Our robotics laboratory is building test rigs for robot wrists and shoulders, and needs a spherical motor: one ball with an output shaft that tilts every way and spins about a single fixed centre.
It stands upright on a bench, indoors and dry, at 15 to 30 °C.

1. Quantity: 5 a year.
2. Motion: 30° of tilt from upright in every direction at 30°/s, and endless spin about the shaft at 60°/s.
3. Torque, averaged over the range of attitudes: 0.08 N·m in tilt and 0.1 N·m in spin continuously, and 0.6 N·m on each axis for 10 s.
4. Payload: 0.2 kg at the shaft's tip, held at any tilt in the range. The tip must swing at least 40 mm to each side.
5. Abuse: 20 N straight down on the tip, with the power off, must not unseat the ball.
6. Output: a plain round 10 mm end for our clamp coupling, which is 25 mm in outside diameter and grips 10 mm of shaft. It must stay usable at full tilt.
7. Mounting: our plate has four holes for M6 bolts on a 98 mm circle, and can be reached from both sides.
8. Size and mass: within a 185 mm circle and 220 mm high with the shaft upright, loose leads apart. No more than 11 kg.
9. Supply: 24 V DC, 12 A in all. Our driver gives each coil its own current-controlled channel of up to 3 A, with screw terminals, 0.6 m from the motor.
10. Power off: a bare shaft should return towards upright by itself, and the motor must not pull in steel chips. It shares a room with machine tools.
11. Service: a burnt coil must be replaceable in our workshop without a new housing.
12. Maker: a university machine shop. It has no moulds or press tools, and one technician winds the coils by hand.

# The design

**Finding the attitude that hurts**

1. *Shaft tip 90 mm from the centre.* It swings 90·sin 30° = 45 mm. The payload then asks 0.2·9.81·0.09·sin 30° = 0.088 N·m at full tilt, which is more than the continuous rating. The rotor's own weight must carry part of it.

**What pulls the ball**

2. *An iron-toothed ball, without magnets or windings.* A magnet ball gives more torque, but 0.5 T at its surface pulls chips with 0.5²/2µ₀ = 0.1 N/mm², power off. A wound ball needs leads that endless spin would twist.

3. *Three rings of eight poles, at latitudes +33°, 0° and −33°, and six teeth.* The spin step is 60° − 45° = 15°. Eight teeth would line up with all eight poles at once and give no direction. Without the middle ring, an upright ball couldn't spin: its teeth reach 11.5° latitude, and the outer shoes begin at 21.7°. Four rings over the same span would stand 22° apart and leave room for 19 mm coils on 16 mm cores, so hardly any copper.

4. *A 90 mm ball, 1 mm air gap, 18 mm square shoes, 27 mm square coils.* Coils of 30 mm would collide between rings: 50·sin 16.5° = 14.2 mm is available and 15·cos 16.5° = 14.4 mm is needed. Filling the 185 mm circle would scale the motor by 1.12 and its mass by 1.4, to over 13 kg.

5. *350 turns of 0.4 mm wire, 3.7 Ω.* At 1.3 A the gap sees µ₀·350·1.3/0.001 = 0.57 T. At 3 A it sees 1.3 T, and a pole is pulled with about 225 N, which one M5 screw holds with about 4 kN of preload.

**A housing that is also the magnetic return**

6. *A mild steel shell, 155 mm outside and 136 mm inside, split upright.* A level split at the equator would cut eight poles; this one passes between columns, 2.2 mm clear of the coils. Each pole's flux divides both ways. Half a core is 126 mm², and the 9.5 mm wall gives 152 mm² over the core's width alone.

**Carrying the ball with little friction**

7. *Six ball transfer units from below, 33° from the vertical.* Plastic pads with a friction of 0.1 would take 0.1·24 N·0.045 m = 0.11 N·m, more than the 0.08 N·m asked in tilt. At 45° the units would meet the tooth slots at the tilt stop: contact would be 8.2 mm below the equator, and the slots reach 9.2 mm. They stand 45° apart in each half, which leaves a 90° gap across the split.

8. *Weight alone seats the ball.* Towards that gap, the 2 kg rotor resists 19.9·tan 33°·cos 45° = 9.1 N sideways. Off-centre iron is pulled further off; I estimate 340 N/mm at 3 A. So core and ball must be centred within 0.02 mm (6.8 N). Grinding centres the core in the ball, and a shim under each unit centres the ball. The 2.3 N left let opposed poles' pulls differ by 1%, so their currents must match within 0.5%; whether the driver can do that is still to be asked.

**A heavy bowl under a light cap**

9. *Bowl of stainless 316, cap of aluminium 7075.* The centre of mass lies about 5.7 mm low, so the rotor rights itself with 2.03·9.81·0.0057·sin 30° = 0.057 N·m. That leaves 0.032 N·m of the payload's 0.088. An 8 mm ball under 12 N presses at about 1.2 GPa, which would dent bare 316. The bowl therefore gets 0.25 mm of hard chrome, ground to 90 mm. The units' own balls are still 316 and must become ceramic.

10. *A core of 0.5 mm electrical steel sheets*, pressed into the bowl by a 56 mm register. The teeth lie in the slots with 0.2 mm of room.

**The mouth as tilt stop**

11. *A cone of 34.5°, in which the 10 mm shaft comes to lie.* A 20 N load on the tip gives about 14 N where the mouth bears, 68 mm from the centre; 12 N of that is sideways. The hold there is (20 + 20 − 8)·0.459 = 15 N. The shaft's domed collar passes 0.5 mm under the pole faces.

**Torque, axis by axis** (motor figures are estimates, to be tested)

- Tilt, any heading: the mean is 0.11 N·m at 1.3 A and 0.6 at 3 A. Holding the payload at 30° asks 0.032, and the worst pose gives 0.034. Moving a bare rotor outward at 30° asks 0.057 against 0.11. Leaving upright has only 0.014 against friction.
- Spin: the mean is 0.14 N·m at 1.3 A. 60°/s is four steps a second. A coil's time constant is about 0.05 H/3.7 Ω = 14 ms, so current isn't the limit.
- Structure: 0.6 N·m puts 28 N on the 3 mm dowel between core and connecting frame.

**Leads**

12. *Two leads per coil, 48 in all, 1 m long.* Each pair leaves beside its pole through a 4 mm hole, bonded in a glass-fibre sleeve so that a tug doesn't reach the winding. Nothing runs to the rotor.

**Making, at five a year**

- Shell halves and poles: milled mild steel S235. Poles are nickel-plated.
- Cheeks: phenolic laminate, milled from sheet.
- Base (6061-T6), cap, holders, frame, stem and shaft: turned. The last four are stainless 303.
- Bowl: turned, slotted, ground, chromed, then ground and lapped.
- Core: sheets cut, varnished and baked to a pack, turned, then ground on one mandrel so that tips and register agree.
- Bought: ball units, shims, nuts, screws, dowels, wire, tape, sleeving, leads.

**Assembly**

1. Fit dowel, inner cheek, tape and outer cheek to each pole, in that order, wind it, solder on the leads, wrap, varnish and bake.
2. Sleeve the lead holes. Set twelve poles into each open half, with their leads out through the sleeves, and tighten their screws from outside.
3. Fit three supports to each half. Read them with a gauge on the pole faces and change shims to within 0.01 mm.
4. Build the rotor: bowl, stem, core, dowel, frame, cap, shaft, set screw.
5. Lay the rotor in the front half, close the rear half on two dowels, and fit four M5 screws.
6. Screw the base on from below, then connect the leads.

For service, remove the base, part the halves and unscrew the pole. Its lead sleeve must be drilled out and a new one bonded in.

**Check against the brief**

- Tilt range and endless spin: met in geometry, with the stop at 34.5°. Starting from upright at 1.3 A is to be tested, since 0.014 N·m may not beat the ball units' friction; 3 A would give 0.08 for the start.
- Speeds: to be tested.
- Mean torque: to be tested. The 0.6 N·m peak has no reserve, and torque varies widely with pose. In tilt, 0.11·(3/1.3)² is only 0.59 before the iron saturates: a field calculation must show the peak on both axes, or the ball must grow, which the 11 kg limit allows by only about 3%.
- Payload at 30°: to be tested; 0.034 against 0.032 N·m is thin, and a shortfall calls for a heavier bowl floor. Lifting it off the stop needs about 1.6 A for a moment.
- Tip swing: met, 45 mm.
- 20 N on the tip: met by calculation, 15 N of hold against 12 N.
- Coupling: met. At 30° the rim leaves the last 12 mm of shaft free for a 25 mm coupling; the rest of the 30 mm end can't take it. Clamped on the last 10 mm, the coupling touches the rim at about 32°, before the shaft reaches its stop.
- Mounting: met. The shell overhangs the holes, so the base is tapped M6 for bolts from below.
- Size: met, 165 mm over the pole screws and 197 mm high.
- Mass: met, about 10 kg with the leads.
- Supply: met, four coils at 3 A are 12 A. A hot coil needs about 17 V.
- Lead reach: met. A lead from the far side, led round the shell, needs about 0.85 m of its 1 m.
- Return to upright: to be tested, since mild steel keeps some magnetism, and at 5° only 0.010 N·m is left to beat friction.
- Chips: no magnets; the same remanence is to be tested. If chips cling, poles and shell must be annealed.
- Coil replacement: met, with the sleeve drilled out.
- Maker: no moulds or press tools needed. Copper must fill 68% of the 5 × 13 mm winding section, so wind a trial coil by hand first.

Weak spots I accept: upright use only, since a pull of more than 20 N lifts the ball; and no brake. Two more points stay open: no attitude sensor, so the driver must read idle coils, which the laboratory has yet to confirm; and phenolic cheeks beside coils that I expect at 105 °C continuously and 140 °C after a 10 s peak, which needs a heat test in a 30 °C room, or glass-silicone cheeks.

design.py (build123d, millimetres) builds the pieces and their assembly, and ends with product, the parts list, where each made piece names the folder of its shop programs.

FILE: design.py
"""Switched reluctance spherical motor: 24 wound poles in a split iron shell turn and tilt a six-toothed ball."""
from functools import cache
from math import acos, asin, atan2, cos, degrees, hypot, radians, sin, sqrt, tan

from build123d import *


# Stator shell. Heights are measured from the ball's centre.
SHELL_R, SHELL_INNER_R = 77.5, 68
NECK_R, RIM_Z, MOUTH_ANGLE = 56, 61, 34.5  # the mouth is the tilt stop: the shaft lies down along its cone
LEDGE_Z, FLOOR_Z, FLOOR_CONE = -48, -58.5, 62.5  # FLOOR_CONE: from the centre, along a support
FLOOR_FILLET = 9  # left by the ball mill
STEP_R, STEP_Z, FOOT_Z = 27.5, -76, -84
SPIGOT_D, SPIGOT_PLAY = 50, 0.08
LEAD_IN = 0.5
DOWEL_PRESS, DOWEL_SLIP, DOWEL_LOOSE = 0.02, 0.02, 0.1  # holes for dowels: under size, reamed over size, drilled over size
SPLIT_TURN = -45  # the split, seen from above

# Joining lugs, in the plane of the split
LUG_T = 9
TOP_SCREW, TOP_LUG_R = (70, 52), 5.2
TOP_HEEL, TOP_HEEL_R, TOP_HEEL_SLOPE = (74.5, 39), 3, 25
TOP_RAMP, TOP_VALLEY_R = 30, 5
LUG_DOWEL, LUG_DOWEL_D, LUG_DOWEL_L = (71, 41.5), 5, 16
DOWEL_FLOAT = 0.6  # one of the rear half's dowel holes is a slot, so the two pitches needn't agree
LOW_SCREW, LOW_LUG_R, LOW_RAMP = (72.5, -42), 5.5, 30
LUG_FILLET = 4.2  # left by the end mill
LUG_SCREW_L = 16

# M5 screws and their holes
M5, M5_PITCH, M5_TAP_DRILL, M5_CLEAR = 5, 0.8, 4.2, 5.5
M5_HEAD_D, M5_HEAD_H, M5_KEY, M5_SOCKET = 8.5, 5, 4, 2.75
DRILL_POINT = 118

# Poles: three rings of eight
RINGS, COLUMNS = (33, 0, -33), 8
BALL_R, AIR_GAP = 45, 1
SHOE_W, SHOE_BACK, SHOE_CORNER = 18, 50, 0.5
CORE_W, CORE_CORNER = 16, 2
POLE_SCREW_L, POLE_THREAD, POLE_DRILLED = 16, 9, 12
POLE_DOWEL, POLE_DOWEL_D, POLE_DOWEL_L = (-5, 5), 3, 8
POLE_DOWEL_FROM, POLE_DOWEL_DEPTH = 63, 6

COIL_W, COIL_CORNER, COIL_BACK = 27, 8, 65
CHEEK_T, WINDING_W, WINDING_CORNER, WRAP_T = 1, 26.5, 8, 0.15
LINER_T, CHEEK_PLAY = 0.25, 0.1
LEAD_SLOT_W, LEAD_SLOT_FROM, LEAD_SLOT_CORNER = 4.5, 9, 1.2
LEAD_D, LEAD_HOLE_D, LEAD_TURN, LEAD_PITCH = 1.2, 4, 11, 1.25
SLEEVE_D, SLEEVE_BORE, SLEEVE_L, SLEEVE_FROM = 3.9, 2.5, 10, 67.2  # lines a lead hole and ends under the surface

# Ball supports: three in each half, between the pole columns. Lengths are measured from the ball's centre.
# The nut draws a holder's barrel down on the floor of its bore, and a shim under the ball unit sets its height.
SUPPORT_LEAN, SUPPORT_TURNS = 33, (45, 90, 135)
UNIT_BALL_D, UNIT_D, UNIT_CHAMFER, UNIT_FROM, UNIT_TO = 8, 14, 1.5, 46.5, 56
UNIT_SEAM_D, UNIT_SEAM = 9, 0.3
UNIT_STUD, UNIT_STUD_PITCH, UNIT_STUD_L, UNIT_PLAY = 6, 1, 8, 0.03
SHIM_T, SHIM_BORE = 0.5, 6.1
HOLDER_NECK_D, HOLDER_D, HOLDER_PLAY, HOLDER_FROM, HOLDER_TO = 12, 16, 0.15, 60, 70.5
HOLDER_THREAD, HOLDER_PITCH, HOLDER_RELIEF_D, HOLDER_RELIEF = 12, 1, 10.5, 1.5  # M12 x 1 and its relief
HOLDER_END, TANG_L, TANG_W = 88, 4, 5
HOLDER_TAPPED, HOLDER_DRILLED, HOLDER_CLEAR = 10, 13, 12.5
NUT_AF, NUT_H = 18, 6
NUT_SEAT_D, NUT_SEAT = 22, 76.6  # spot face

# Base
BASE_D, BASE_T, RING_D, RING_H = 116, 16, 66, 14.5
SOCKET_DEPTH = 7.5  # the foot is drawn down on its floor
BENCH_PCD, BENCH_HOLES, BENCH_TURN = 98, 4, 21
BENCH_THREAD, BENCH_PITCH = 6, 1  # the shell overhangs these holes, so they are tapped for M6 bolts from under the mounting plate
FOOT_PCD, FOOT_TURNS, FOOT_SCREW_L = 36, (45, 135), 25
FOOT_THREAD, FOOT_DRILLED, FOOT_SINK_D, FOOT_SINK = 11, 14, 10, 6
FOOT_DOWEL_D, FOOT_DOWEL_L, FOOT_DOWEL_DEPTH = 4, 12, 7
CENTRE_H = BASE_T + RING_H - SOCKET_DEPTH - FOOT_Z

# Rotor. The thick steel bowl under the light cap presses the ball on its supports, and offsets most of the payload's moment.
TEETH, TOOTH_W, CORE_H, SHEET_T = 6, 18, 18, 0.5
ROOT_R, ROOT_FILLET, CORE_BORE = 30, 1, 34
REGISTER_D, REGISTER_L, REGISTER_PRESS, REGISTER_CHAMFER = 56, 3, 0.03, 0.3  # centres the core in the bowl
BOWL_CAVITY_R, CAVITY_Z, BOWL_BORE = 31.5, 27, 62
CHROME_T = 0.25  # the hard face that the supports roll on; it brings the bowl up to the ball's radius
CAP_CAVITY_R, CEILING_Z = 38, 31
LIP_D, LIP_H, LIP_PLAY, SLOT_PLAY = 78, 3, 0.06, 0.4  # a tooth has the slot's play in width and in height
CAP_HOLE_D, CROWN_CHAMFER = 14, 0.3
FRAME_PLAY, FRAME_FLANGE_D, FRAME_FLANGE_T, FRAME_HUB_D = 0.05, 50, 2, 28
FRAME_DOWEL, FRAME_DOWEL_D, FRAME_DOWEL_L, FRAME_DOWEL_DEPTH = (21.5, 0), 3, 8, 7
SET_SCREW, SET_SCREW_L, SET_SCREW_Z, SET_SCREW_TURN, KEY_HOLE_D = 3, 8, -14, 90, 3.4  # at full tilt the key's hole stays above the supports
SHAFT_D, SHAFT_TIP, SHAFT_STEP_D, SHAFT_STEP_Z = 10, 90, 11.9, 60  # the end takes a 10 mm clamp coupling
SQUARE_AF, SQUARE_D, SQUARE_Z = 12, 16, 50  # DIN 475 square, for a 12 mm spanner
COLLAR_D, COLLAR_PROUD = 24, 0.5  # domed like the ball, the collar passes under the upper shoes
PILOT_D, PILOT_L, SHANK_D, SHANK_Z, SHAFT_PLAY = 22, 6, 13, -20, 0.05
STEM_THREAD, STEM_PITCH, STEM_TOP, STEM_TIP_THREAD, STEM_TIP_PITCH, STEM_TIP = 8, 1.25, -9, 6, 1, -38
STEM_CHAMFER, STEM_RELIEF_D, STEM_RELIEF, STEM_SLOT_W, STEM_SLOT_H = 0.8, 4.6, 1.5, 1.5, 1.5
SHANK_TAP_DRILL, SHANK_DRILLED, SHANK_TAPPED, BOWL_DRILLED, BOWL_TAPPED = 6.8, 18, 14, 14.5, 12.5

ROTOR_TILT, ROTOR_TURN, TILT_RANGE = -8, 33, 30

# The stiff leads stand out from the shell and droop. For each ring: radius, height, slope and spread of a pair along its way.
# They are 1 m long and reach the driver from any side; only their first stretch is drawn
LEAD_WAYS = {33: [(92, 47, -5, 2.5), (128, 33, -32, 4), (160, 4, -50, 7)],
             0: [(100, -5, -22, 2.5), (148, -42, -48, 7)],
             -33: [(86, -60, -45, 2.5), (135, -104, -15, 7)]}

UP = (Align.CENTER, Align.CENTER, Align.MIN)
DOWN = (Align.CENTER, Align.CENTER, Align.MAX)


def leg(hypotenuse, other):
    return sqrt(hypotenuse**2 - other**2)


def polar(length, angle, about=(0, 0)):
    return about[0] + length * cos(radians(angle)), about[1] + length * sin(radians(angle))


def point_depth(d):
    return d / 2 / tan(radians(DRILL_POINT / 2))


FACE_R = BALL_R + AIR_GAP
BOWL_R = BALL_R - CHROME_T
POLE_SEAT = leg(SHELL_R, M5_CLEAR / 2)
NECK_Z = leg(SHELL_R, NECK_R)
STEP_TOP = -leg(SHELL_R, STEP_R)
SPIGOT_R = (SPIGOT_D - SPIGOT_PLAY) / 2
THROAT = polar(SHELL_INNER_R, 90 - MOUTH_ANGLE - degrees(asin(SHAFT_D / 2 / SHELL_INNER_R)))
MOUTH_R = THROAT[0] + (RIM_Z - THROAT[1]) * tan(radians(MOUTH_ANGLE))
HOLDER_SEAT = UNIT_TO + SHIM_T
CORE_Z, SEAM_Z = CORE_H / 2, (CORE_H + SLOT_PLAY) / 2
REGISTER_Z = -CORE_Z - REGISTER_L
CROWN_Z = leg(BALL_R, COLLAR_D / 2)
DOME_R = BALL_R + COLLAR_PROUD
COLLAR_Z = leg(DOME_R, SQUARE_D / 2)
CAP_RECESS_Z, CAP_SEAT_Z = SEAM_Z + LIP_H + LEAD_IN, CROWN_Z - PILOT_L - LEAD_IN
POLE_TURNS = [(k + 0.5) * 360 / COLUMNS for k in range(COLUMNS // 2)]


def radial(turn, latitude):
    """A frame at the ball's centre: z points outward, x east and y north."""
    return Rot(0, 0, turn + 90) * Rot(90 - latitude, 0, 0)


POLE_FRAMES = [radial(turn, ring) for ring in RINGS for turn in POLE_TURNS]
SUPPORT_FRAMES = [radial(turn, SUPPORT_LEAN - 90) for turn in SUPPORT_TURNS]
LEAD_FRAMES = [radial(turn + LEAD_TURN, ring) for ring in RINGS for turn in POLE_TURNS]
FOOT_HOLES = [polar(FOOT_PCD / 2, turn) for turn in FOOT_TURNS]
FOOT_DOWEL = (0, FOOT_PCD / 2)
LUG_SCREWS = [(side * x, z) for x, z in (TOP_SCREW, LOW_SCREW) for side in (1, -1)]
LUG_DOWELS = [(side * LUG_DOWEL[0], LUG_DOWEL[1]) for side in (1, -1)]


@cache
def drilled(d, depth, thread=0, thread_depth=0):
    """A blind hole that runs down from z = 0 and ends in the drill's point."""
    with BuildPart() as hole:
        with BuildSketch(Plane.XZ):
            mouth = [(thread / 2, 0), (thread / 2, -thread_depth), (d / 2, -thread_depth)] if thread else [(d / 2, 0)]
            Polygon((0, 0), *mouth, (d / 2, -depth), (0, -depth - point_depth(d)), align=None)
        revolve(axis=Axis.Z)
    return hole.part


def floor_r(z):
    return (FLOOR_CONE + z * cos(radians(SUPPORT_LEAN))) / sin(radians(SUPPORT_LEAN))


@cache
def shell_section():
    """The shell's wall, as radius and height."""
    floor, ledge = (floor_r(FLOOR_Z), FLOOR_Z), (leg(SHELL_INNER_R, LEDGE_Z), LEDGE_Z)
    with BuildSketch() as wall:
        with BuildLine():
            Polyline((0, FLOOR_Z), floor, (floor_r(LEDGE_Z), LEDGE_Z), ledge)
            ThreePointArc(ledge, (SHELL_INNER_R, 0), THROAT)
            Polyline(THROAT, (MOUTH_R, RIM_Z), (NECK_R - LEAD_IN, RIM_Z), (NECK_R, RIM_Z - LEAD_IN), (NECK_R, NECK_Z))
            ThreePointArc((NECK_R, NECK_Z), (SHELL_R, 0), (STEP_R, STEP_TOP))
            Polyline((STEP_R, STEP_TOP), (STEP_R, STEP_Z), (SPIGOT_R, STEP_Z), (SPIGOT_R, FOOT_Z + LEAD_IN), (SPIGOT_R - LEAD_IN, FOOT_Z), (0, FOOT_Z), (0, FLOOR_Z))
        make_face()
        fillet([wall.vertices().sort_by_distance(corner)[0] for corner in (floor, ledge)], FLOOR_FILLET)
    return wall.sketch


@cache
def lug_outlines():
    """The upper and the lower lug on one edge of the split; their roots lie inside the wall."""
    root_r = (SHELL_R + SHELL_INNER_R) / 2
    span = (TOP_HEEL[0] - TOP_SCREW[0], TOP_HEEL[1] - TOP_SCREW[1])
    flank = degrees(atan2(span[1], span[0]) + acos((TOP_LUG_R - TOP_HEEL_R) / hypot(*span)))
    crest = polar(TOP_LUG_R, 90 + TOP_RAMP, TOP_SCREW)
    valley = (crest[0] - (crest[1] - NECK_Z) / tan(radians(TOP_RAMP)), NECK_Z)
    heel = polar(TOP_HEEL_R, TOP_HEEL_SLOPE - 90, TOP_HEEL)
    brow = polar(LOW_LUG_R, LOW_RAMP, LOW_SCREW)
    sole = polar(LOW_LUG_R, -90, LOW_SCREW)
    with BuildSketch() as lugs:
        with BuildLine():
            Polyline(polar(TOP_HEEL_R * 3, 180 + TOP_HEEL_SLOPE, heel), (leg(root_r, NECK_Z), NECK_Z), valley, crest)
            RadiusArc(crest, polar(TOP_LUG_R, flank, TOP_SCREW), TOP_LUG_R)
            Line(polar(TOP_LUG_R, flank, TOP_SCREW), polar(TOP_HEEL_R, flank, TOP_HEEL))
            RadiusArc(polar(TOP_HEEL_R, flank, TOP_HEEL), heel, TOP_HEEL_R)
            Line(heel, polar(TOP_HEEL_R * 3, 180 + TOP_HEEL_SLOPE, heel))
        make_face()
        fillet(lugs.vertices().sort_by_distance(valley)[0], TOP_VALLEY_R)
        with BuildLine():
            Polyline(sole, (leg(root_r, sole[1]), sole[1]), polar(LOW_LUG_R * 3, 90 + LOW_RAMP, brow), brow)
            RadiusArc(brow, sole, LOW_LUG_R)
        make_face()
    return lugs.sketch


@cache
def shell_blank():
    """Half of the shell, y > 0, with its four lugs."""
    with BuildPart() as half:
        with BuildSketch(Plane.XZ):
            add(shell_section())
        revolve(axis=Axis.Z, revolution_arc=180)
        with BuildSketch(Plane.XZ):
            add(lug_outlines())
            mirror(about=Plane.YZ)
        extrude(amount=LUG_T, dir=(0, 1, 0))
        roots = [e for e in half.edges() if abs(e.center().length - SHELL_R) < 0.01 and 1 < e.center().Y < LUG_T - 1 and e.center().Z < LUG_DOWEL[1]]
        fillet(roots, LUG_FILLET)
    return half.part


def stator_half(lug_hole_d, dowel_hole_d, keeps_dowels):
    with BuildPart() as half:
        add(shell_blank())
        with BuildSketch(Plane.XZ):
            with Locations(*LUG_SCREWS):
                Circle(lug_hole_d / 2)
            with Locations(*LUG_DOWELS):
                Circle(dowel_hole_d / 2)
            if not keeps_dowels:
                with Locations(LUG_DOWELS[1]):
                    SlotCenterToCenter(DOWEL_FLOAT, dowel_hole_d)
        extrude(amount=LUG_T, dir=(0, 1, 0), mode=Mode.SUBTRACT)
        with Locations(*[frame * Pos(0, 0, COIL_BACK) for frame in POLE_FRAMES]):
            Cylinder(M5_CLEAR / 2, SHELL_R - COIL_BACK, align=UP, mode=Mode.SUBTRACT)
        with Locations(*[frame * Pos(0, 0, COIL_BACK) for frame in LEAD_FRAMES]):
            Cylinder(LEAD_HOLE_D / 2, SHELL_R - COIL_BACK, align=UP, mode=Mode.SUBTRACT)
        with Locations(*[frame * Pos(*POLE_DOWEL, POLE_DOWEL_FROM) * Rot(180, 0, 0) for frame in POLE_FRAMES]):
            add(drilled(POLE_DOWEL_D + DOWEL_LOOSE, POLE_DOWEL_L + 1), mode=Mode.SUBTRACT)
        with Locations(*SUPPORT_FRAMES):
            with Locations((0, 0, HOLDER_TO)):
                Cylinder(HOLDER_D / 2, HOLDER_TO - UNIT_TO, align=DOWN, mode=Mode.SUBTRACT)
                Cylinder(HOLDER_CLEAR / 2, SHELL_R - HOLDER_TO, align=UP, mode=Mode.SUBTRACT)
            with Locations((0, 0, NUT_SEAT)):
                Cylinder(NUT_SEAT_D / 2, 1, align=UP, mode=Mode.SUBTRACT)
        with Locations(*[Pos(*at, FOOT_Z) * Rot(180, 0, 0) for at in FOOT_HOLES]):
            add(drilled(M5_TAP_DRILL, FOOT_DRILLED, M5, FOOT_THREAD), mode=Mode.SUBTRACT)
        if keeps_dowels:
            with Locations(Pos(*FOOT_DOWEL, FOOT_Z) * Rot(180, 0, 0)):
                add(drilled(FOOT_DOWEL_D - DOWEL_PRESS, FOOT_DOWEL_DEPTH), mode=Mode.SUBTRACT)
    return half.part


def make_front_stator_half():
    """The half with the tapped lugs, which keeps the dowels."""
    return stator_half(M5, LUG_DOWEL_D - DOWEL_PRESS, True)


def make_rear_stator_half():
    """The half on which the lug screws' heads bear."""
    return stator_half(M5_CLEAR, LUG_DOWEL_D + DOWEL_SLIP, False)


def make_stator_pole():
    """Core and shoe in one; z runs outward from the ball's centre."""
    with BuildPart() as pole:
        with BuildSketch(Plane.XY.offset(SHOE_BACK)):
            RectangleRounded(CORE_W, CORE_W, CORE_CORNER)
        extrude(amount=SHELL_R - SHOE_BACK)
        with BuildSketch(Plane.XY.offset(SHOE_BACK)):
            RectangleRounded(SHOE_W, SHOE_W, SHOE_CORNER)
        extrude(amount=-SHOE_W / 2)
        Sphere(SHELL_INNER_R, rotation=(0, 90, 0), mode=Mode.INTERSECT)
        Sphere(FACE_R, rotation=(0, 90, 0), mode=Mode.SUBTRACT)
        with Locations((0, 0, SHELL_INNER_R)):
            add(drilled(M5_TAP_DRILL, POLE_DRILLED, M5, POLE_THREAD), mode=Mode.SUBTRACT)
        with Locations((*POLE_DOWEL, SHELL_INNER_R)):
            add(drilled(POLE_DOWEL_D - DOWEL_PRESS, POLE_DOWEL_DEPTH), mode=Mode.SUBTRACT)
    return pole.part


CHEEK_BORE = CORE_W + 2 * CHEEK_PLAY
LINER_W, LINER_CORNER = CORE_W + 2 * LINER_T, CORE_CORNER + LINER_T
WINDING_L = COIL_BACK - SHOE_BACK - 2 * CHEEK_T


def cheek_outline(lead_slot):
    with BuildSketch() as cheek:
        RectangleRounded(COIL_W, COIL_W, COIL_CORNER)
        RectangleRounded(CHEEK_BORE, CHEEK_BORE, CORE_CORNER, mode=Mode.SUBTRACT)
        if lead_slot:
            with Locations((LEAD_SLOT_FROM, 0)):
                RectangleRounded(COIL_W, LEAD_SLOT_W, LEAD_SLOT_CORNER, align=(Align.MIN, Align.CENTER), mode=Mode.SUBTRACT)
    return cheek.sketch


def make_inner_cheek():
    """Lies on the back of the shoe."""
    with BuildPart() as cheek:
        extrude(cheek_outline(False), amount=CHEEK_T)
    return cheek.part


def make_outer_cheek():
    """The leads leave by its slot."""
    with BuildPart() as cheek:
        extrude(cheek_outline(True), amount=CHEEK_T)
    return cheek.part


def coil_layer(inner_w, inner_corner, outer_w, outer_corner):
    """What is wound round a core between its cheeks."""
    with BuildPart() as layer:
        with BuildSketch(Plane.XY.offset(SHOE_BACK + CHEEK_T)):
            RectangleRounded(outer_w, outer_w, outer_corner)
            RectangleRounded(inner_w, inner_w, inner_corner, mode=Mode.SUBTRACT)
        extrude(amount=WINDING_L)
    return layer.part


def make_core_liner():
    """Four turns of tape insulate the winding from the iron."""
    return coil_layer(CORE_W, CORE_CORNER, LINER_W, LINER_CORNER)


def make_coil_winding():
    """The turns of wire, drawn as one body"""
    return coil_layer(LINER_W, LINER_CORNER, WINDING_W, WINDING_CORNER)


def make_coil_wrap():
    return coil_layer(WINDING_W, WINDING_CORNER, WINDING_W + 2 * WRAP_T, WINDING_CORNER + WRAP_T)


def make_lead_sleeve():
    """Keeps a pair of leads off the edges of their hole. Their etched insulation is bonded in it, so a tug doesn't reach the winding."""
    with BuildPart() as sleeve:
        with BuildSketch():
            Circle(SLEEVE_D / 2)
            Circle(SLEEVE_BORE / 2, mode=Mode.SUBTRACT)
        extrude(amount=SLEEVE_L)
    return sleeve.part


def holder_profile():
    """Radius and length of a support holder, from the ball unit's seat to the tang."""
    neck, barrel, relief, thread = HOLDER_NECK_D / 2, (HOLDER_D - HOLDER_PLAY) / 2, HOLDER_RELIEF_D / 2, HOLDER_THREAD / 2
    return [(neck, HOLDER_SEAT), (neck, HOLDER_FROM), (barrel - LEAD_IN, HOLDER_FROM), (barrel, HOLDER_FROM + LEAD_IN), (barrel, HOLDER_TO - LEAD_IN), (barrel - LEAD_IN, HOLDER_TO),
            (relief, HOLDER_TO), (relief, HOLDER_TO + HOLDER_RELIEF), (thread, HOLDER_TO + HOLDER_RELIEF), (thread, HOLDER_END - HOLDER_PITCH), (thread - HOLDER_PITCH, HOLDER_END)]


def make_support_holder():
    with BuildPart() as holder:
        with BuildSketch(Plane.XZ):
            Polygon((0, HOLDER_SEAT), *holder_profile(), (0, HOLDER_END), align=None)
        revolve(axis=Axis.Z)
        with Locations(Pos(0, 0, HOLDER_SEAT) * Rot(180, 0, 0)):
            add(drilled(UNIT_STUD - UNIT_STUD_PITCH, HOLDER_DRILLED, UNIT_STUD, HOLDER_TAPPED), mode=Mode.SUBTRACT)
        with BuildSketch(Plane.XY.offset(HOLDER_END)):
            Rectangle(HOLDER_D, HOLDER_D)
            Rectangle(HOLDER_D, TANG_W, mode=Mode.SUBTRACT)
        extrude(amount=-TANG_L, mode=Mode.SUBTRACT)
    return holder.part


def make_support_shim():
    with BuildPart() as shim:
        with BuildSketch(Plane.XY.offset(UNIT_TO)):
            Circle(HOLDER_NECK_D / 2)
            Circle(SHIM_BORE / 2, mode=Mode.SUBTRACT)
        extrude(amount=SHIM_T)
    return shim.part


def make_transfer_housing():
    """The body of a stud-mounted ball transfer unit."""
    with BuildPart() as housing:
        with Locations((0, 0, UNIT_FROM)):
            Cylinder(UNIT_D / 2, UNIT_TO - UNIT_FROM, align=UP)
        chamfer(housing.edges().filter_by(GeomType.CIRCLE).sort_by(Axis.Z)[0], UNIT_CHAMFER)
        with Locations((0, 0, UNIT_TO)):
            Cylinder(UNIT_STUD / 2, UNIT_STUD_L, align=UP)
        chamfer(housing.edges().filter_by(GeomType.CIRCLE).sort_by(Axis.Z)[-1], LEAD_IN)
        with Locations((0, 0, BALL_R + UNIT_BALL_D / 2)):
            Sphere(UNIT_BALL_D / 2 + UNIT_PLAY, mode=Mode.SUBTRACT)
        with BuildSketch(Plane.XY.offset(UNIT_FROM)):
            Circle(UNIT_SEAM_D / 2 + UNIT_SEAM)
            Circle(UNIT_SEAM_D / 2, mode=Mode.SUBTRACT)
        extrude(amount=UNIT_SEAM, mode=Mode.SUBTRACT)
    return housing.part


def make_transfer_ball():
    with BuildPart() as ball:
        Sphere(UNIT_BALL_D / 2)
    return ball.part


def make_base():
    top = BASE_T + RING_H
    with BuildPart() as base:
        Cylinder(BASE_D / 2, BASE_T, align=UP)
        Cylinder(RING_D / 2, top, align=UP)
        with Locations((0, 0, top)):
            Cylinder(SPIGOT_D / 2, SOCKET_DEPTH, align=DOWN, mode=Mode.SUBTRACT)
        rims = base.edges().filter_by(GeomType.CIRCLE)
        chamfer([e for e in rims if e.radius == BASE_D / 2] + rims.group_by(Axis.Z)[-1], LEAD_IN)
        with PolarLocations(BENCH_PCD / 2, BENCH_HOLES, BENCH_TURN):
            Cylinder(BENCH_THREAD / 2, BASE_T, align=UP, mode=Mode.SUBTRACT)
        with PolarLocations(FOOT_PCD / 2, 2 * len(FOOT_TURNS), FOOT_TURNS[0]):
            Cylinder(M5_CLEAR / 2, top, align=UP, mode=Mode.SUBTRACT)
            Cylinder(FOOT_SINK_D / 2, FOOT_SINK, align=UP, mode=Mode.SUBTRACT)
        with Locations(FOOT_DOWEL):
            Cylinder((FOOT_DOWEL_D + DOWEL_LOOSE) / 2, top, align=UP, mode=Mode.SUBTRACT)
    return base.part


def make_rotor_bowl():
    """The lower part of the ball. The core is pressed into its seat, down to the shoulder, and the teeth lie free in its six slots.
    It is drawn without its chrome, which is ground and lapped flush with cap and teeth, and lies on the supports."""
    lip, bore, seat, top = (LIP_D - LIP_PLAY) / 2, BOWL_BORE / 2, REGISTER_D / 2, SEAM_Z + LIP_H
    seam, waist, floor = (leg(BOWL_R, SEAM_Z), SEAM_Z), (seat, -leg(BOWL_CAVITY_R, seat)), (leg(BOWL_CAVITY_R, CAVITY_Z), -CAVITY_Z)
    with BuildPart() as bowl:
        with BuildSketch(Plane.XZ):
            with BuildLine():
                ThreePointArc((0, -BOWL_R), (BOWL_R, 0), seam)
                Polyline(seam, (lip, SEAM_Z), (lip, top - LEAD_IN), (lip - LEAD_IN, top), (bore, top), (bore, -CORE_Z), (seat + LEAD_IN, -CORE_Z), (seat, -CORE_Z - LEAD_IN), waist)
                RadiusArc(waist, floor, BOWL_CAVITY_R)
                Polyline(floor, (0, -CAVITY_Z), (0, -BOWL_R))
            make_face()
        revolve(axis=Axis.Z)
        with BuildSketch(Plane.XY.offset(-SEAM_Z)):
            with PolarLocations(BALL_R, TEETH):
                Rectangle(BALL_R, TOOTH_W + SLOT_PLAY)
        extrude(amount=2 * SEAM_Z + LIP_H, mode=Mode.SUBTRACT)
        with Locations((0, 0, -CAVITY_Z)):
            add(drilled(STEM_TIP_THREAD - STEM_TIP_PITCH, BOWL_DRILLED, STEM_TIP_THREAD, BOWL_TAPPED), mode=Mode.SUBTRACT)
        with Locations(Pos(0, 0, SET_SCREW_Z) * radial(SET_SCREW_TURN, 0)):
            Cylinder(KEY_HOLE_D / 2, BALL_R, align=UP, mode=Mode.SUBTRACT)
    return bowl.part


def make_rotor_cap():
    """The upper part of the ball; the shaft's collar draws it down on the bowl's seam, clear of the teeth. Anodised all over, it closes no shorted turn round them."""
    recess, seat, hole = CAP_RECESS_Z, CAP_SEAT_Z, CAP_HOLE_D / 2
    seam, crown = (leg(BALL_R, SEAM_Z), SEAM_Z), (COLLAR_D / 2, CROWN_Z)
    eaves, ceiling = (leg(CAP_CAVITY_R, recess), recess), (leg(CAP_CAVITY_R, CEILING_Z), CEILING_Z)
    with BuildPart() as cap:
        with BuildSketch(Plane.XZ):
            with BuildLine():
                RadiusArc(crown, seam, BALL_R)
                Polyline(seam, (LIP_D / 2 + LEAD_IN, SEAM_Z), (LIP_D / 2, SEAM_Z + LEAD_IN), (LIP_D / 2, recess), eaves)
                RadiusArc(ceiling, eaves, CAP_CAVITY_R)
                Polyline(ceiling, (hole, CEILING_Z), (hole, seat), (PILOT_D / 2, seat), (PILOT_D / 2, CROWN_Z - CROWN_CHAMFER), (PILOT_D / 2 + CROWN_CHAMFER, CROWN_Z), crown)
            make_face()
        revolve(axis=Axis.Z)
    return cap.part


def make_rotor_core():
    """Insulated sheets, cut, bonded to a pack and then machined as one; tips, register, shoulder and flanks are ground on one mandrel. The sheets are drawn as one body"""
    with BuildPart() as core:
        with BuildSketch(Plane.XY.offset(-CORE_Z)) as star:
            with PolarLocations(BALL_R, TEETH):
                Rectangle(BALL_R, TOOTH_W)
            Circle(ROOT_R)
            fillet([v for v in star.vertices() if abs(hypot(v.X, v.Y) - ROOT_R) < 0.01], ROOT_FILLET)
        extrude(amount=CORE_H)
        Sphere(BALL_R, rotation=(0, 0, 180 / TEETH), mode=Mode.INTERSECT)
        with Locations((0, 0, -CORE_Z)):
            Cylinder((REGISTER_D + REGISTER_PRESS) / 2, REGISTER_L, align=DOWN)
        chamfer(core.edges().sort_by(Axis.Z)[0], REGISTER_CHAMFER)
        Hole(CORE_BORE / 2)
        chamfer([e for e in core.edges().filter_by(GeomType.CIRCLE) if abs(e.radius - CORE_BORE / 2) < 0.01], LEAD_IN)
        with Locations((*FRAME_DOWEL, CORE_Z)):
            add(drilled(FRAME_DOWEL_D - DOWEL_PRESS, FRAME_DOWEL_DEPTH), mode=Mode.SUBTRACT)
    return core.part


def make_connecting_frame():
    """The hub in the core's bore: a dowel through its flange takes the core's torque, and a set screw locks the shaft."""
    with BuildPart() as frame:
        with Locations((0, 0, CORE_Z)):
            Cylinder(FRAME_FLANGE_D / 2, FRAME_FLANGE_T, align=UP)
            Cylinder((CORE_BORE - FRAME_PLAY) / 2, CORE_H, align=DOWN)
            Cylinder(FRAME_HUB_D / 2, CORE_Z - SHANK_Z, align=DOWN)
        Hole(SHANK_D / 2)
        rims = frame.edges().filter_by(GeomType.CIRCLE).group_by(Axis.Z)
        chamfer([*rims[0], rims[1].sort_by(SortBy.RADIUS)[-1], *rims[-1]], LEAD_IN)
        with Locations((*FRAME_DOWEL, CORE_Z)):
            Cylinder((FRAME_DOWEL_D + DOWEL_LOOSE) / 2, FRAME_FLANGE_T, align=UP, mode=Mode.SUBTRACT)
        with Locations(Pos(0, 0, SET_SCREW_Z) * radial(SET_SCREW_TURN, 0)):
            Cylinder(SET_SCREW / 2, FRAME_HUB_D, align=UP, mode=Mode.SUBTRACT)
    return frame.part


def make_central_stem():
    """A stud that ties the output shaft to the bottom of the bowl."""
    thread, tip, relief = STEM_THREAD / 2, STEM_TIP_THREAD / 2, STEM_RELIEF_D / 2
    with BuildPart() as stem:
        with BuildSketch(Plane.XZ):
            Polygon((0, STEM_TIP), (tip - STEM_CHAMFER, STEM_TIP), (tip, STEM_TIP + STEM_CHAMFER), (tip, -CAVITY_Z - STEM_RELIEF), (relief, -CAVITY_Z - STEM_RELIEF), (relief, -CAVITY_Z),
                    (thread, -CAVITY_Z), (thread, STEM_TOP - STEM_CHAMFER), (thread - STEM_CHAMFER, STEM_TOP), (0, STEM_TOP), align=None)
        revolve(axis=Axis.Z)
        with Locations((0, 0, STEM_TOP)):
            Box(2 * STEM_THREAD, STEM_SLOT_W, STEM_SLOT_H, align=DOWN, mode=Mode.SUBTRACT)
    return stem.part


def make_output_shaft():
    with BuildPart() as shaft:
        with Locations((0, 0, CROWN_Z)):
            Cylinder(COLLAR_D / 2, COLLAR_Z - CROWN_Z, align=UP)
        Sphere(DOME_R, mode=Mode.INTERSECT)
        with Locations((0, 0, CROWN_Z)):
            Cylinder((SHANK_D - SHAFT_PLAY) / 2, CROWN_Z - SHANK_Z, align=DOWN)
            Cylinder((PILOT_D - SHAFT_PLAY) / 2, PILOT_L, align=DOWN)
            Cylinder(SHAFT_STEP_D / 2, SHAFT_STEP_Z - CROWN_Z, align=UP)
            Cylinder(SHAFT_D / 2, SHAFT_TIP - CROWN_Z, align=UP)
        with BuildSketch(Plane.XY.offset(COLLAR_Z)):
            Rectangle(SQUARE_AF, SQUARE_AF)
            Circle(SQUARE_D / 2, mode=Mode.INTERSECT)
        extrude(amount=SQUARE_Z - COLLAR_Z)
        rims = shaft.edges().filter_by(GeomType.CIRCLE).group_by(Axis.Z)
        chamfer([*rims[0], rims[1].sort_by(SortBy.RADIUS)[-1], *rims[-1]], LEAD_IN)
        with Locations(Pos(0, 0, SHANK_Z) * Rot(180, 0, 0)):
            add(drilled(SHANK_TAP_DRILL, SHANK_DRILLED, STEM_THREAD, SHANK_TAPPED), mode=Mode.SUBTRACT)
    return shaft.part


def make_cap_screw(length):
    """ISO 4762 M5."""
    with BuildPart() as screw:
        Cylinder(M5_HEAD_D / 2, M5_HEAD_H, align=UP)
        Cylinder(M5 / 2, length, align=DOWN)
        rims = screw.edges().filter_by(GeomType.CIRCLE).sort_by(Axis.Z)
        chamfer([rims[0], rims[-1]], LEAD_IN)
        with BuildSketch(Plane.XY.offset(M5_HEAD_H)):
            RegularPolygon(M5_KEY / 2, 6, major_radius=False)
        extrude(amount=-M5_SOCKET, mode=Mode.SUBTRACT)
    return screw.part


def make_dowel(d, length):
    """ISO 2338."""
    with BuildPart() as dowel:
        Cylinder(d / 2, length, align=UP)
        chamfer(dowel.edges().filter_by(GeomType.CIRCLE), d / 10)
    return dowel.part


def make_support_nut():
    """ISO 4035 M12 x 1."""
    with BuildPart() as nut:
        Cylinder(NUT_AF * 0.6, NUT_H, align=UP)
        chamfer(nut.edges().filter_by(GeomType.CIRCLE), NUT_AF * 0.09)
        with BuildSketch():
            RegularPolygon(NUT_AF / 2, 6, major_radius=False)
            Circle(HOLDER_THREAD / 2, mode=Mode.SUBTRACT)
        extrude(amount=NUT_H, mode=Mode.INTERSECT)
    return nut.part


def make_set_screw():
    """ISO 4026 M3."""
    with BuildPart() as screw:
        Cylinder(SET_SCREW / 2, SET_SCREW_L, align=DOWN)
        chamfer(screw.edges().filter_by(GeomType.CIRCLE).sort_by(Axis.Z)[0], 0.5)
        with BuildSketch():
            RegularPolygon(0.75, 6, major_radius=False)
        extrude(amount=-2, mode=Mode.SUBTRACT)
    return screw.part


def spot(place, *at):
    """A point of a place, in the product's coordinates."""
    return [round(v, 3) for v in (place * Pos(*at)).position]


def way(place, *along):
    """A direction of a place, in the product's coordinates."""
    return [round(v, 4) for v in (place * Pos(*along)).position - place.position]


def lead_way(meridian, ring, side):
    """One lead, from the end of its winding through the shell to its stripped end."""
    hole = meridian * radial(0, ring)
    start = (COIL_BACK - CHEEK_T) / (sin(radians(ring)) ** 2 + cos(radians(ring)) ** 2 * cos(radians(LEAD_TURN)))
    points = [(spot(hole, side * LEAD_PITCH / 2, 0, r), way(hole, 0, 0, 1)) for r in (start, SHELL_INNER_R + 2, SHELL_R + 0.5)]
    points += [(spot(meridian, r, side * spread / 2, z), way(meridian, cos(radians(slope)), 0, sin(radians(slope)))) for r, z, slope, spread in LEAD_WAYS[ring]]
    return [["stator", at, along] for at, along in points]


def named(piece, numbers):
    return [f"{piece}-{n}" for n in numbers]

if __name__ == "__main__":
    centre = Pos(0, 0, CENTRE_H)
    rear = centre * Rot(0, 0, SPLIT_TURN)
    front = rear * Rot(0, 0, 180)
    bench = Rot(0, 0, SPLIT_TURN + 180)
    rotor = centre * Rot(ROTOR_TILT, 0, 0) * Rot(0, 0, ROTOR_TURN)
    poles = [half * frame for half in (front, rear) for frame in POLE_FRAMES]
    supports = [half * frame for half in (front, rear) for frame in SUPPORT_FRAMES]
    lead_holes = [half * frame for half in (front, rear) for frame in LEAD_FRAMES]
    meridians = [(half * Rot(0, 0, turn + LEAD_TURN), ring) for half in (front, rear) for ring in RINGS for turn in POLE_TURNS]

    pole, inner_cheek, outer_cheek = make_stator_pole(), make_inner_cheek(), make_outer_cheek()
    liner, winding, wrap, sleeve = make_core_liner(), make_coil_winding(), make_coil_wrap(), make_lead_sleeve()
    pole_screw, lug_screw, foot_screw = make_cap_screw(POLE_SCREW_L), make_cap_screw(LUG_SCREW_L), make_cap_screw(FOOT_SCREW_L)
    pole_dowel, lug_dowel = make_dowel(POLE_DOWEL_D, POLE_DOWEL_L), make_dowel(LUG_DOWEL_D, LUG_DOWEL_L)
    holder, shim, housing, ball, nut = make_support_holder(), make_support_shim(), make_transfer_housing(), make_transfer_ball(), make_support_nut()

    assembly = Compound(children=[
        bench * make_base(),  # Base-1
        front * make_front_stator_half(),  # Front stator half-1
        rear * make_rear_stator_half(),  # Rear stator half-1
        *[rear * Pos(x, LUG_T, z) * Rot(-90, 0, 0) * lug_screw for x, z in LUG_SCREWS],  # Lug screw
        *[rear * Pos(x, -LUG_DOWEL_L / 2, z) * Rot(-90, 0, 0) * lug_dowel for x, z in LUG_DOWELS],  # Lug dowel
        *[half * Pos(*at, FOOT_SINK - CENTRE_H) * Rot(180, 0, 0) * foot_screw for half in (front, rear) for at in FOOT_HOLES],  # Base screw
        front * Pos(*FOOT_DOWEL, FOOT_Z - FOOT_DOWEL_L / 2) * make_dowel(FOOT_DOWEL_D, FOOT_DOWEL_L),  # Base dowel-1
        *[place * pole for place in poles],  # Stator pole
        *[place * Pos(0, 0, SHOE_BACK) * inner_cheek for place in poles],  # Inner cheek
        *[place * Pos(0, 0, COIL_BACK - CHEEK_T) * outer_cheek for place in poles],  # Outer cheek
        *[place * liner for place in poles],  # Core liner
        *[place * winding for place in poles],  # Coil winding
        *[place * wrap for place in poles],  # Coil wrap
        *[place * Pos(0, 0, POLE_SEAT) * pole_screw for place in poles],  # Pole screw
        *[place * Pos(*POLE_DOWEL, POLE_DOWEL_FROM) * pole_dowel for place in poles],  # Pole dowel
        *[place * Pos(0, 0, SLEEVE_FROM) * sleeve for place in lead_holes],  # Lead sleeve
        *[place * holder for place in supports],  # Support holder
        *[place * shim for place in supports],  # Support shim
        *[place * housing for place in supports],  # Ball transfer housing
        *[place * Pos(0, 0, BALL_R + UNIT_BALL_D / 2) * ball for place in supports],  # Ball transfer ball
        *[place * Pos(0, 0, NUT_SEAT) * nut for place in supports],  # Support nut
        rotor * make_rotor_bowl(),  # Rotor bowl-1
        rotor * make_rotor_cap(),  # Rotor cap-1
        rotor * make_rotor_core(),  # Rotor core-1
        rotor * Pos(*FRAME_DOWEL, CORE_Z + FRAME_FLANGE_T - FRAME_DOWEL_L) * make_dowel(FRAME_DOWEL_D, FRAME_DOWEL_L),  # Frame dowel-1
        rotor * make_connecting_frame(),  # Connecting frame-1
        rotor * Pos(0, 0, SET_SCREW_Z) * radial(SET_SCREW_TURN, 0) * Pos(0, 0, (SHANK_D - SHAFT_PLAY) / 2 + SET_SCREW_L) * make_set_screw(),  # Frame set screw-1
        rotor * make_central_stem(),  # Central stem-1
        rotor * make_output_shaft(),  # Output shaft-1
    ])

    every_pole = range(1, len(poles) + 1)
    shaft_up, across = way(rotor, 0, 0, 1), way(rear, 0, 1, 0)

    def half_steps(shell, first_pole, first_support):
        """Wound poles and then supports go into an open half from inside; sleeves, screws and nuts come from outside."""
        steps = [{"put": [shell]}]
        for n in range(first_pole, first_pole + len(POLE_FRAMES)):
            steps += [{"put": [f"Lead sleeve-{n}"], "from": way(lead_holes[n - 1], 0, 0, 1), "travel": 15},
                      {"put": [f"@wound pole {n}"], "from": way(poles[n - 1], 0, 0, -1), "travel": 140},
                      {"put": [f"Pole screw-{n}"], "from": way(poles[n - 1], 0, 0, 1), "travel": 25}]
        for n in range(first_support, first_support + len(SUPPORT_FRAMES)):
            steps += [{"put": [f"@support {n}"], "from": way(supports[n - 1], 0, 0, -1), "travel": 140},
                      {"put": [f"Support nut-{n}"], "from": way(supports[n - 1], 0, 0, 1), "travel": 20}]
        return steps

    def support_steps(n):
        """The ball unit is tightened on its shim on the bench, where unit and holder can be gripped."""
        inward = way(supports[n - 1], 0, 0, -1)
        return {"group": f"support {n}", "steps": [{"put": [f"Support holder-{n}"]}, {"put": [f"Support shim-{n}"], "from": inward, "travel": 10},
                                                   {"put": [f"Ball transfer housing-{n}", f"Ball transfer ball-{n}"], "from": inward, "travel": 20}]}

    def pole_steps(n):
        """A pole is wound on a spindle that screws into its back, with a plate behind the outer cheek."""
        slid_on = {"from": way(poles[n - 1], 0, 0, 1), "travel": 25}
        return {"group": f"wound pole {n}", "steps": [
            {"put": [f"Stator pole-{n}"]}, {"put": [f"Pole dowel-{n}"], **slid_on}, {"put": [f"Inner cheek-{n}"], **slid_on}, {"put": [f"Core liner-{n}"], "in_place": "wound"},
            {"put": [f"Outer cheek-{n}"], **slid_on}, {"put": [f"Coil winding-{n}"], "in_place": "wound"}, {"put": [f"Coil wrap-{n}"], "in_place": "wound"}]}

    iron = "mild steel S235"
    laminate = "phenolic laminate"
    transfer_unit = "ball transfer unit 14 mm, M6 stud, 8 mm ball, all of non-magnetic stainless steel"
    product = {
        "name": "Switched reluctance spherical motor, 24/6 poles",
        "yearly": 5,
        "pieces": {
            "Base": {"folder": "base", "material": "aluminium 6061-T6", "finish": "aluminium"},
            "Front stator half": {"folder": "front_stator_half", "material": iron, "finish": "steel"},
            "Rear stator half": {"folder": "rear_stator_half", "material": iron, "finish": "steel"},
            "Stator pole": {"folder": "stator_pole", "material": iron, "finish": "nickel"},
            "Inner cheek": {"folder": "inner_cheek", "material": laminate, "finish": "#cdb552 plastic"},
            "Outer cheek": {"folder": "outer_cheek", "material": laminate, "finish": "#cdb552 plastic"},
            "Support holder": {"folder": "support_holder", "material": "stainless steel 303", "finish": "stainless steel"},
            "Rotor bowl": {"folder": "rotor_bowl", "material": "stainless steel 316", "finish": "stainless steel"},
            "Rotor cap": {"folder": "rotor_cap", "material": "aluminium 7075-T6", "finish": "aluminium"},
            "Rotor core": {"folder": "rotor_core", "material": "electrical steel M400-50A", "finish": "dark steel"},
            "Connecting frame": {"folder": "connecting_frame", "material": "stainless steel 303", "finish": "stainless steel"},
            "Central stem": {"folder": "central_stem", "material": "stainless steel 303", "finish": "stainless steel"},
            "Output shaft": {"folder": "output_shaft", "material": "stainless steel 303", "finish": "stainless steel"},
            "Coil winding": {"bought": "enamelled copper wire 0.4 mm, class 180, wound as a coil of 350 turns, 3.7 ohm, 1.3 A, 3 A peak", "material": "copper", "finish": "copper", "grams": 31},
            "Core liner": {"bought": f"polyimide adhesive tape {WINDING_L} x 0.06 mm", "material": "polyimide", "finish": "#a3540f plastic", "grams": 0.3},
            "Coil wrap": {"bought": f"polyimide adhesive tape {WINDING_L} x 0.05 mm", "material": "polyimide", "finish": "#a3540f plastic", "grams": 0.3},
            "Lead sleeve": {"bought": f"varnished glass-fibre sleeving, {SLEEVE_BORE} mm bore, class F, cut to {SLEEVE_L} mm", "material": "glass fibre", "finish": "black plastic", "grams": 0.1},
            "Ball transfer housing": {"bought": transfer_unit, "material": "stainless steel 316", "finish": "stainless steel", "grams": 10,
                                      "threads": [{"male": True, "d": UNIT_STUD, "pitch": UNIT_STUD_PITCH, "from": [0, 0, UNIT_TO], "to": [0, 0, UNIT_TO + UNIT_STUD_L]}]},
            "Ball transfer ball": {"bought": transfer_unit, "material": "stainless steel 316", "finish": "stainless steel", "grams": 2.1},
            "Support shim": {"bought": f"shim washer {UNIT_STUD} x {HOLDER_NECK_D} x {SHIM_T}, from a set in steps of 0.01 mm", "material": "stainless steel 304", "finish": "stainless steel", "grams": 0.3},
            "Support nut": {"bought": f"ISO4035 M{HOLDER_THREAD}x{HOLDER_PITCH}", "finish": "stainless steel"},
            "Pole screw": {"bought": f"ISO4762 M5x{POLE_SCREW_L}", "finish": "zinc steel"},
            "Lug screw": {"bought": f"ISO4762 M5x{LUG_SCREW_L}", "finish": "zinc steel"},
            "Base screw": {"bought": f"ISO4762 M5x{FOOT_SCREW_L}", "finish": "zinc steel"},
            "Frame set screw": {"bought": f"ISO4026 M{SET_SCREW}x{SET_SCREW_L}", "finish": "stainless steel"},
            "Pole dowel": {"bought": f"ISO2338 {POLE_DOWEL_D}x{POLE_DOWEL_L}"},
            "Lug dowel": {"bought": f"ISO2338 {LUG_DOWEL_D}x{LUG_DOWEL_L}"},
            "Frame dowel": {"bought": f"ISO2338 {FRAME_DOWEL_D}x{FRAME_DOWEL_L}"},
            "Base dowel": {"bought": f"ISO2338 {FOOT_DOWEL_D}x{FOOT_DOWEL_L}"},
        },
        "bodies": {"stator": ["Base-1"],
                   "rotor": ["Rotor bowl-1", "Rotor cap-1", "Rotor core-1", "Frame dowel-1", "Connecting frame-1", "Frame set screw-1", "Central stem-1", "Output shaft-1"]},
        "joins": [*[[f"Pole dowel-{n}", f"Stator pole-{n}", "press"] for n in every_pole],
                  *[[f"Coil winding-{n}", f"Core liner-{n}", "glue"] for n in every_pole],
                  *[[f"Coil wrap-{n}", f"Coil winding-{n}", "glue"] for n in every_pole],
                  *[[f"{piece}-{n}", f"Stator pole-{n}", "glue"] for piece in ("Inner cheek", "Outer cheek", "Core liner") for n in every_pole],
                  *[[f"Lead sleeve-{n}", "Front stator half-1" if n <= len(LEAD_FRAMES) else "Rear stator half-1", "glue"] for n in every_pole],
                  *[[dowel, "Front stator half-1", "press"] for dowel in ("Lug dowel-1", "Lug dowel-2", "Base dowel-1")],
                  ["Rotor core-1", "Rotor bowl-1", "press"], ["Frame dowel-1", "Rotor core-1", "press"], ["Connecting frame-1", "Rotor core-1", "glue"]],
        # The range is a cone of 30 degrees about the upright, and tilt and lean stand for it. Past it, at 34.5 degrees, the shaft lies in the mouth, 68 to 78 mm from the centre,
        # with its collar, square and step clear of shoes and coils. There the 20 N on the tip push the ball 12 N sideways against a hold of 15 N, and peak torque 6.5 against 7.2.
        # Only its weight seats the ball: lifted by 1.4 mm it meets the upper poles, and it comes out only when the halves are parted
        "joints": [{"name": "ball", "type": "ball", "on": "stator", "moves": "rotor", "at": [0, 0, CENTRE_H], "axis": shaft_up,
                    "range": {"tilt": [-TILT_RANGE, TILT_RANGE], "lean": [-TILT_RANGE + ROTOR_TILT, TILT_RANGE + ROTOR_TILT]}, "lifts_off": True}],
        # Rated is with four coils at 1.3 A, which they bear for good at 105 C. Peak is with four at 3 A for 10 s, which ends at 140 C.
        # The rotor weighs 2.03 kg with its chrome, 5.7 mm under the centre: it rights itself without current, and offsets 0.11 of the payload's 0.18 N m x sin(tilt).
        # Tilt torque in N m, at the worst spin angle and heading unless it is a mean:
        #                                    asked     at 1.3 A   at 3 A
        #   back from 30 deg, with payload   0.032     0.034      0.2
        #   off the stop, with payload       0.036     0.024      0.12, so 1.6 A for a moment
        #   out at 30 deg, without payload   0.057     0.11       0.45
        #   out at 5 deg, without payload    0.010     0.030      0.16
        #   away from upright                friction  0.014      0.08
        #   mean over the range                        0.11       0.6
        # Opposed poles are always fed together. In the worst pose they pull 100 N for each mm that the core is off centre at 1.3 A, and 340 N at 3 A, where the iron saturates.
        # The ball's weight resists 9.1 N sideways. The core runs true to the ball within 0.005 mm and the ball is centred within 0.015: that pulls 2 N at 1.3 A and 6.8 N at 3 A.
        # What is left of the stator's error stands still, so each pair's two currents are matched to it once, on the bench, with a dial gauge on the ball.
        "drives": [{"joint": "ball.tilt", "by": ["Coil winding-2", "Rotor core-1"], "rated": 0.08, "peak": 0.6, "speed": 30},
                   {"joint": "ball.lean", "by": ["Coil winding-3", "Rotor core-1"], "rated": 0.08, "peak": 0.6, "speed": 30},
                   {"joint": "ball.turn", "by": ["Coil winding-5", "Rotor core-1"], "rated": 0.1, "peak": 0.6, "speed": 60}],
        "tools": [{"on": "Output shaft-1", "at": spot(rotor, 0, 0, SHAFT_TIP), "payload_kg": 0.2}],
        # Supply: one rail of 24 V, 12 A (four coils at 3 A), from the bench supply to the driver, which stands apart with its fuse, contactor and stop button; the stop cuts this rail.
        # A bare shaft then swings upright, and a loaded one sinks on to the mouth's cone, clear of the air gap.
        # Each coil has a constant-current channel of its own, 1.3 A rated and 3 A peak (17 V across a hot coil), with a flyback path and a T1.6A fuse, which bears the peak and opens
        # on a stuck channel's 6.5 A. The channel reads its coil's temperature from the resistance, and drops the contactor at 150 C.
        # A coil's two leads of 0.35 mm2 (AWG 22, 200 C, 5 A, PTFE bought etched for bonding) are soldered to the winding and tied off under its wrap. Their stripped ends go into that channel's screw terminals.
        #   Ring A, +33 deg, tilt: windings 1 to 4 and 13 to 16, leads 1 to 8 and 25 to 32, channels A1 to A8
        #   Ring B, 0 deg, spin: windings 5 to 8 and 17 to 20, leads 9 to 16 and 33 to 40, channels B1 to B8
        #   Ring C, -33 deg, tilt: windings 9 to 12 and 21 to 24, leads 17 to 24 and 41 to 48, channels C1 to C8
        # There is no brake, encoder or fan. The coils are the sensor: the driver's relays feed one of an opposed pair with 2 V at 50 Hz and read the other, through the same leads.
        # The motor moves in steps from a known start; the fed pairs hold the ball while the idle ones are read.
        "cables": [{"d": LEAD_D, "finish": "#e4ebe4 plastic", "through": lead_way(meridian, ring, side)} for meridian, ring in meridians for side in (1, -1)],
        # Pole, lug and base screws (4 N m), ball units, stem and shaft (3 N m), set screw (0.6 N m) and support nuts (5 N m) go in with medium threadlocker.
        # Cheeks, sleeves and frame are bonded to degreased metal with epoxy, as are the leads in their sleeves, and each wound pole is varnished and baked. Opposed poles are paired for length within 0.01 mm.
        # While a half is open, a setting gauge is laid on its pole faces and reads its three supports; each gets the shim that brings it within 0.01 mm. Nothing is set after closing.
        "order": [
            *[pole_steps(n) for n in every_pole],
            *[support_steps(n) for n in range(1, len(supports) + 1)],
            {"group": "rotor", "steps": [
                {"put": ["Rotor bowl-1"]},
                {"put": ["Central stem-1"], "from": shaft_up, "travel": 55},
                {"put": ["Rotor core-1"], "from": shaft_up, "travel": 40},
                {"put": ["Frame dowel-1"], "from": shaft_up, "travel": 15},
                {"put": ["Connecting frame-1"], "from": shaft_up, "travel": 40},
                {"put": ["Rotor cap-1"], "from": shaft_up, "travel": 20},
                {"put": ["Output shaft-1"], "from": shaft_up, "travel": 70},
                {"put": ["Frame set screw-1"], "from": way(rotor, *polar(1, SET_SCREW_TURN), 0), "travel": 45}]},
            {"group": "rear half", "steps": half_steps("Rear stator half-1", len(POLE_FRAMES) + 1, len(SUPPORT_FRAMES) + 1)},
            {"group": "motor", "steps": [
                *half_steps("Front stator half-1", 1, 1),
                {"put": named("Lug dowel", (1, 2)), "from": across, "travel": 20},
                {"put": ["Base dowel-1"], "from": [0, 0, -1], "travel": 15},
                {"put": ["@rotor"], "from": across, "travel": 100},
                {"put": ["@rear half"], "from": across, "travel": 100},
                {"put": named("Lug screw", range(1, 5)), "from": across, "travel": 25}]},
            {"put": ["Base-1"]},
            {"put": ["@motor"], "from": [0, 0, 1], "travel": 30},
            {"put": named("Base screw", range(1, 5)), "from": [0, 0, -1], "travel": 35}],
        "show": [{"move": {"ball.turn": 120}, "seconds": 2},
                 {"move": {"ball.tilt": TILT_RANGE, "ball.lean": ROTOR_TILT}, "seconds": 1},
                 {"move": {"ball.tilt": 0, "ball.lean": TILT_RANGE + ROTOR_TILT, "ball.turn": 180}, "seconds": 1.2},
                 {"move": {"ball.tilt": -TILT_RANGE, "ball.lean": ROTOR_TILT, "ball.turn": 240}, "seconds": 1.2},
                 {"move": {"ball.tilt": 0, "ball.lean": -TILT_RANGE + ROTOR_TILT, "ball.turn": 300}, "seconds": 1.2},
                 {"move": {"ball.lean": 0, "ball.turn": 360}, "seconds": 1.2}],
        "spec": {"grams": 9000, "volts": 24, "size": [2 * SHELL_R, 2 * SHELL_R, CENTRE_H + SHAFT_TIP], "mates": [["Base-1", f"PCD {BENCH_PCD}"]],
                 "loads": [{"on": "Output shaft-1", "newtons": 20, "way": [0, 0, -1], "at": spot(rotor, 0, 0, SHAFT_TIP)}]},
    }
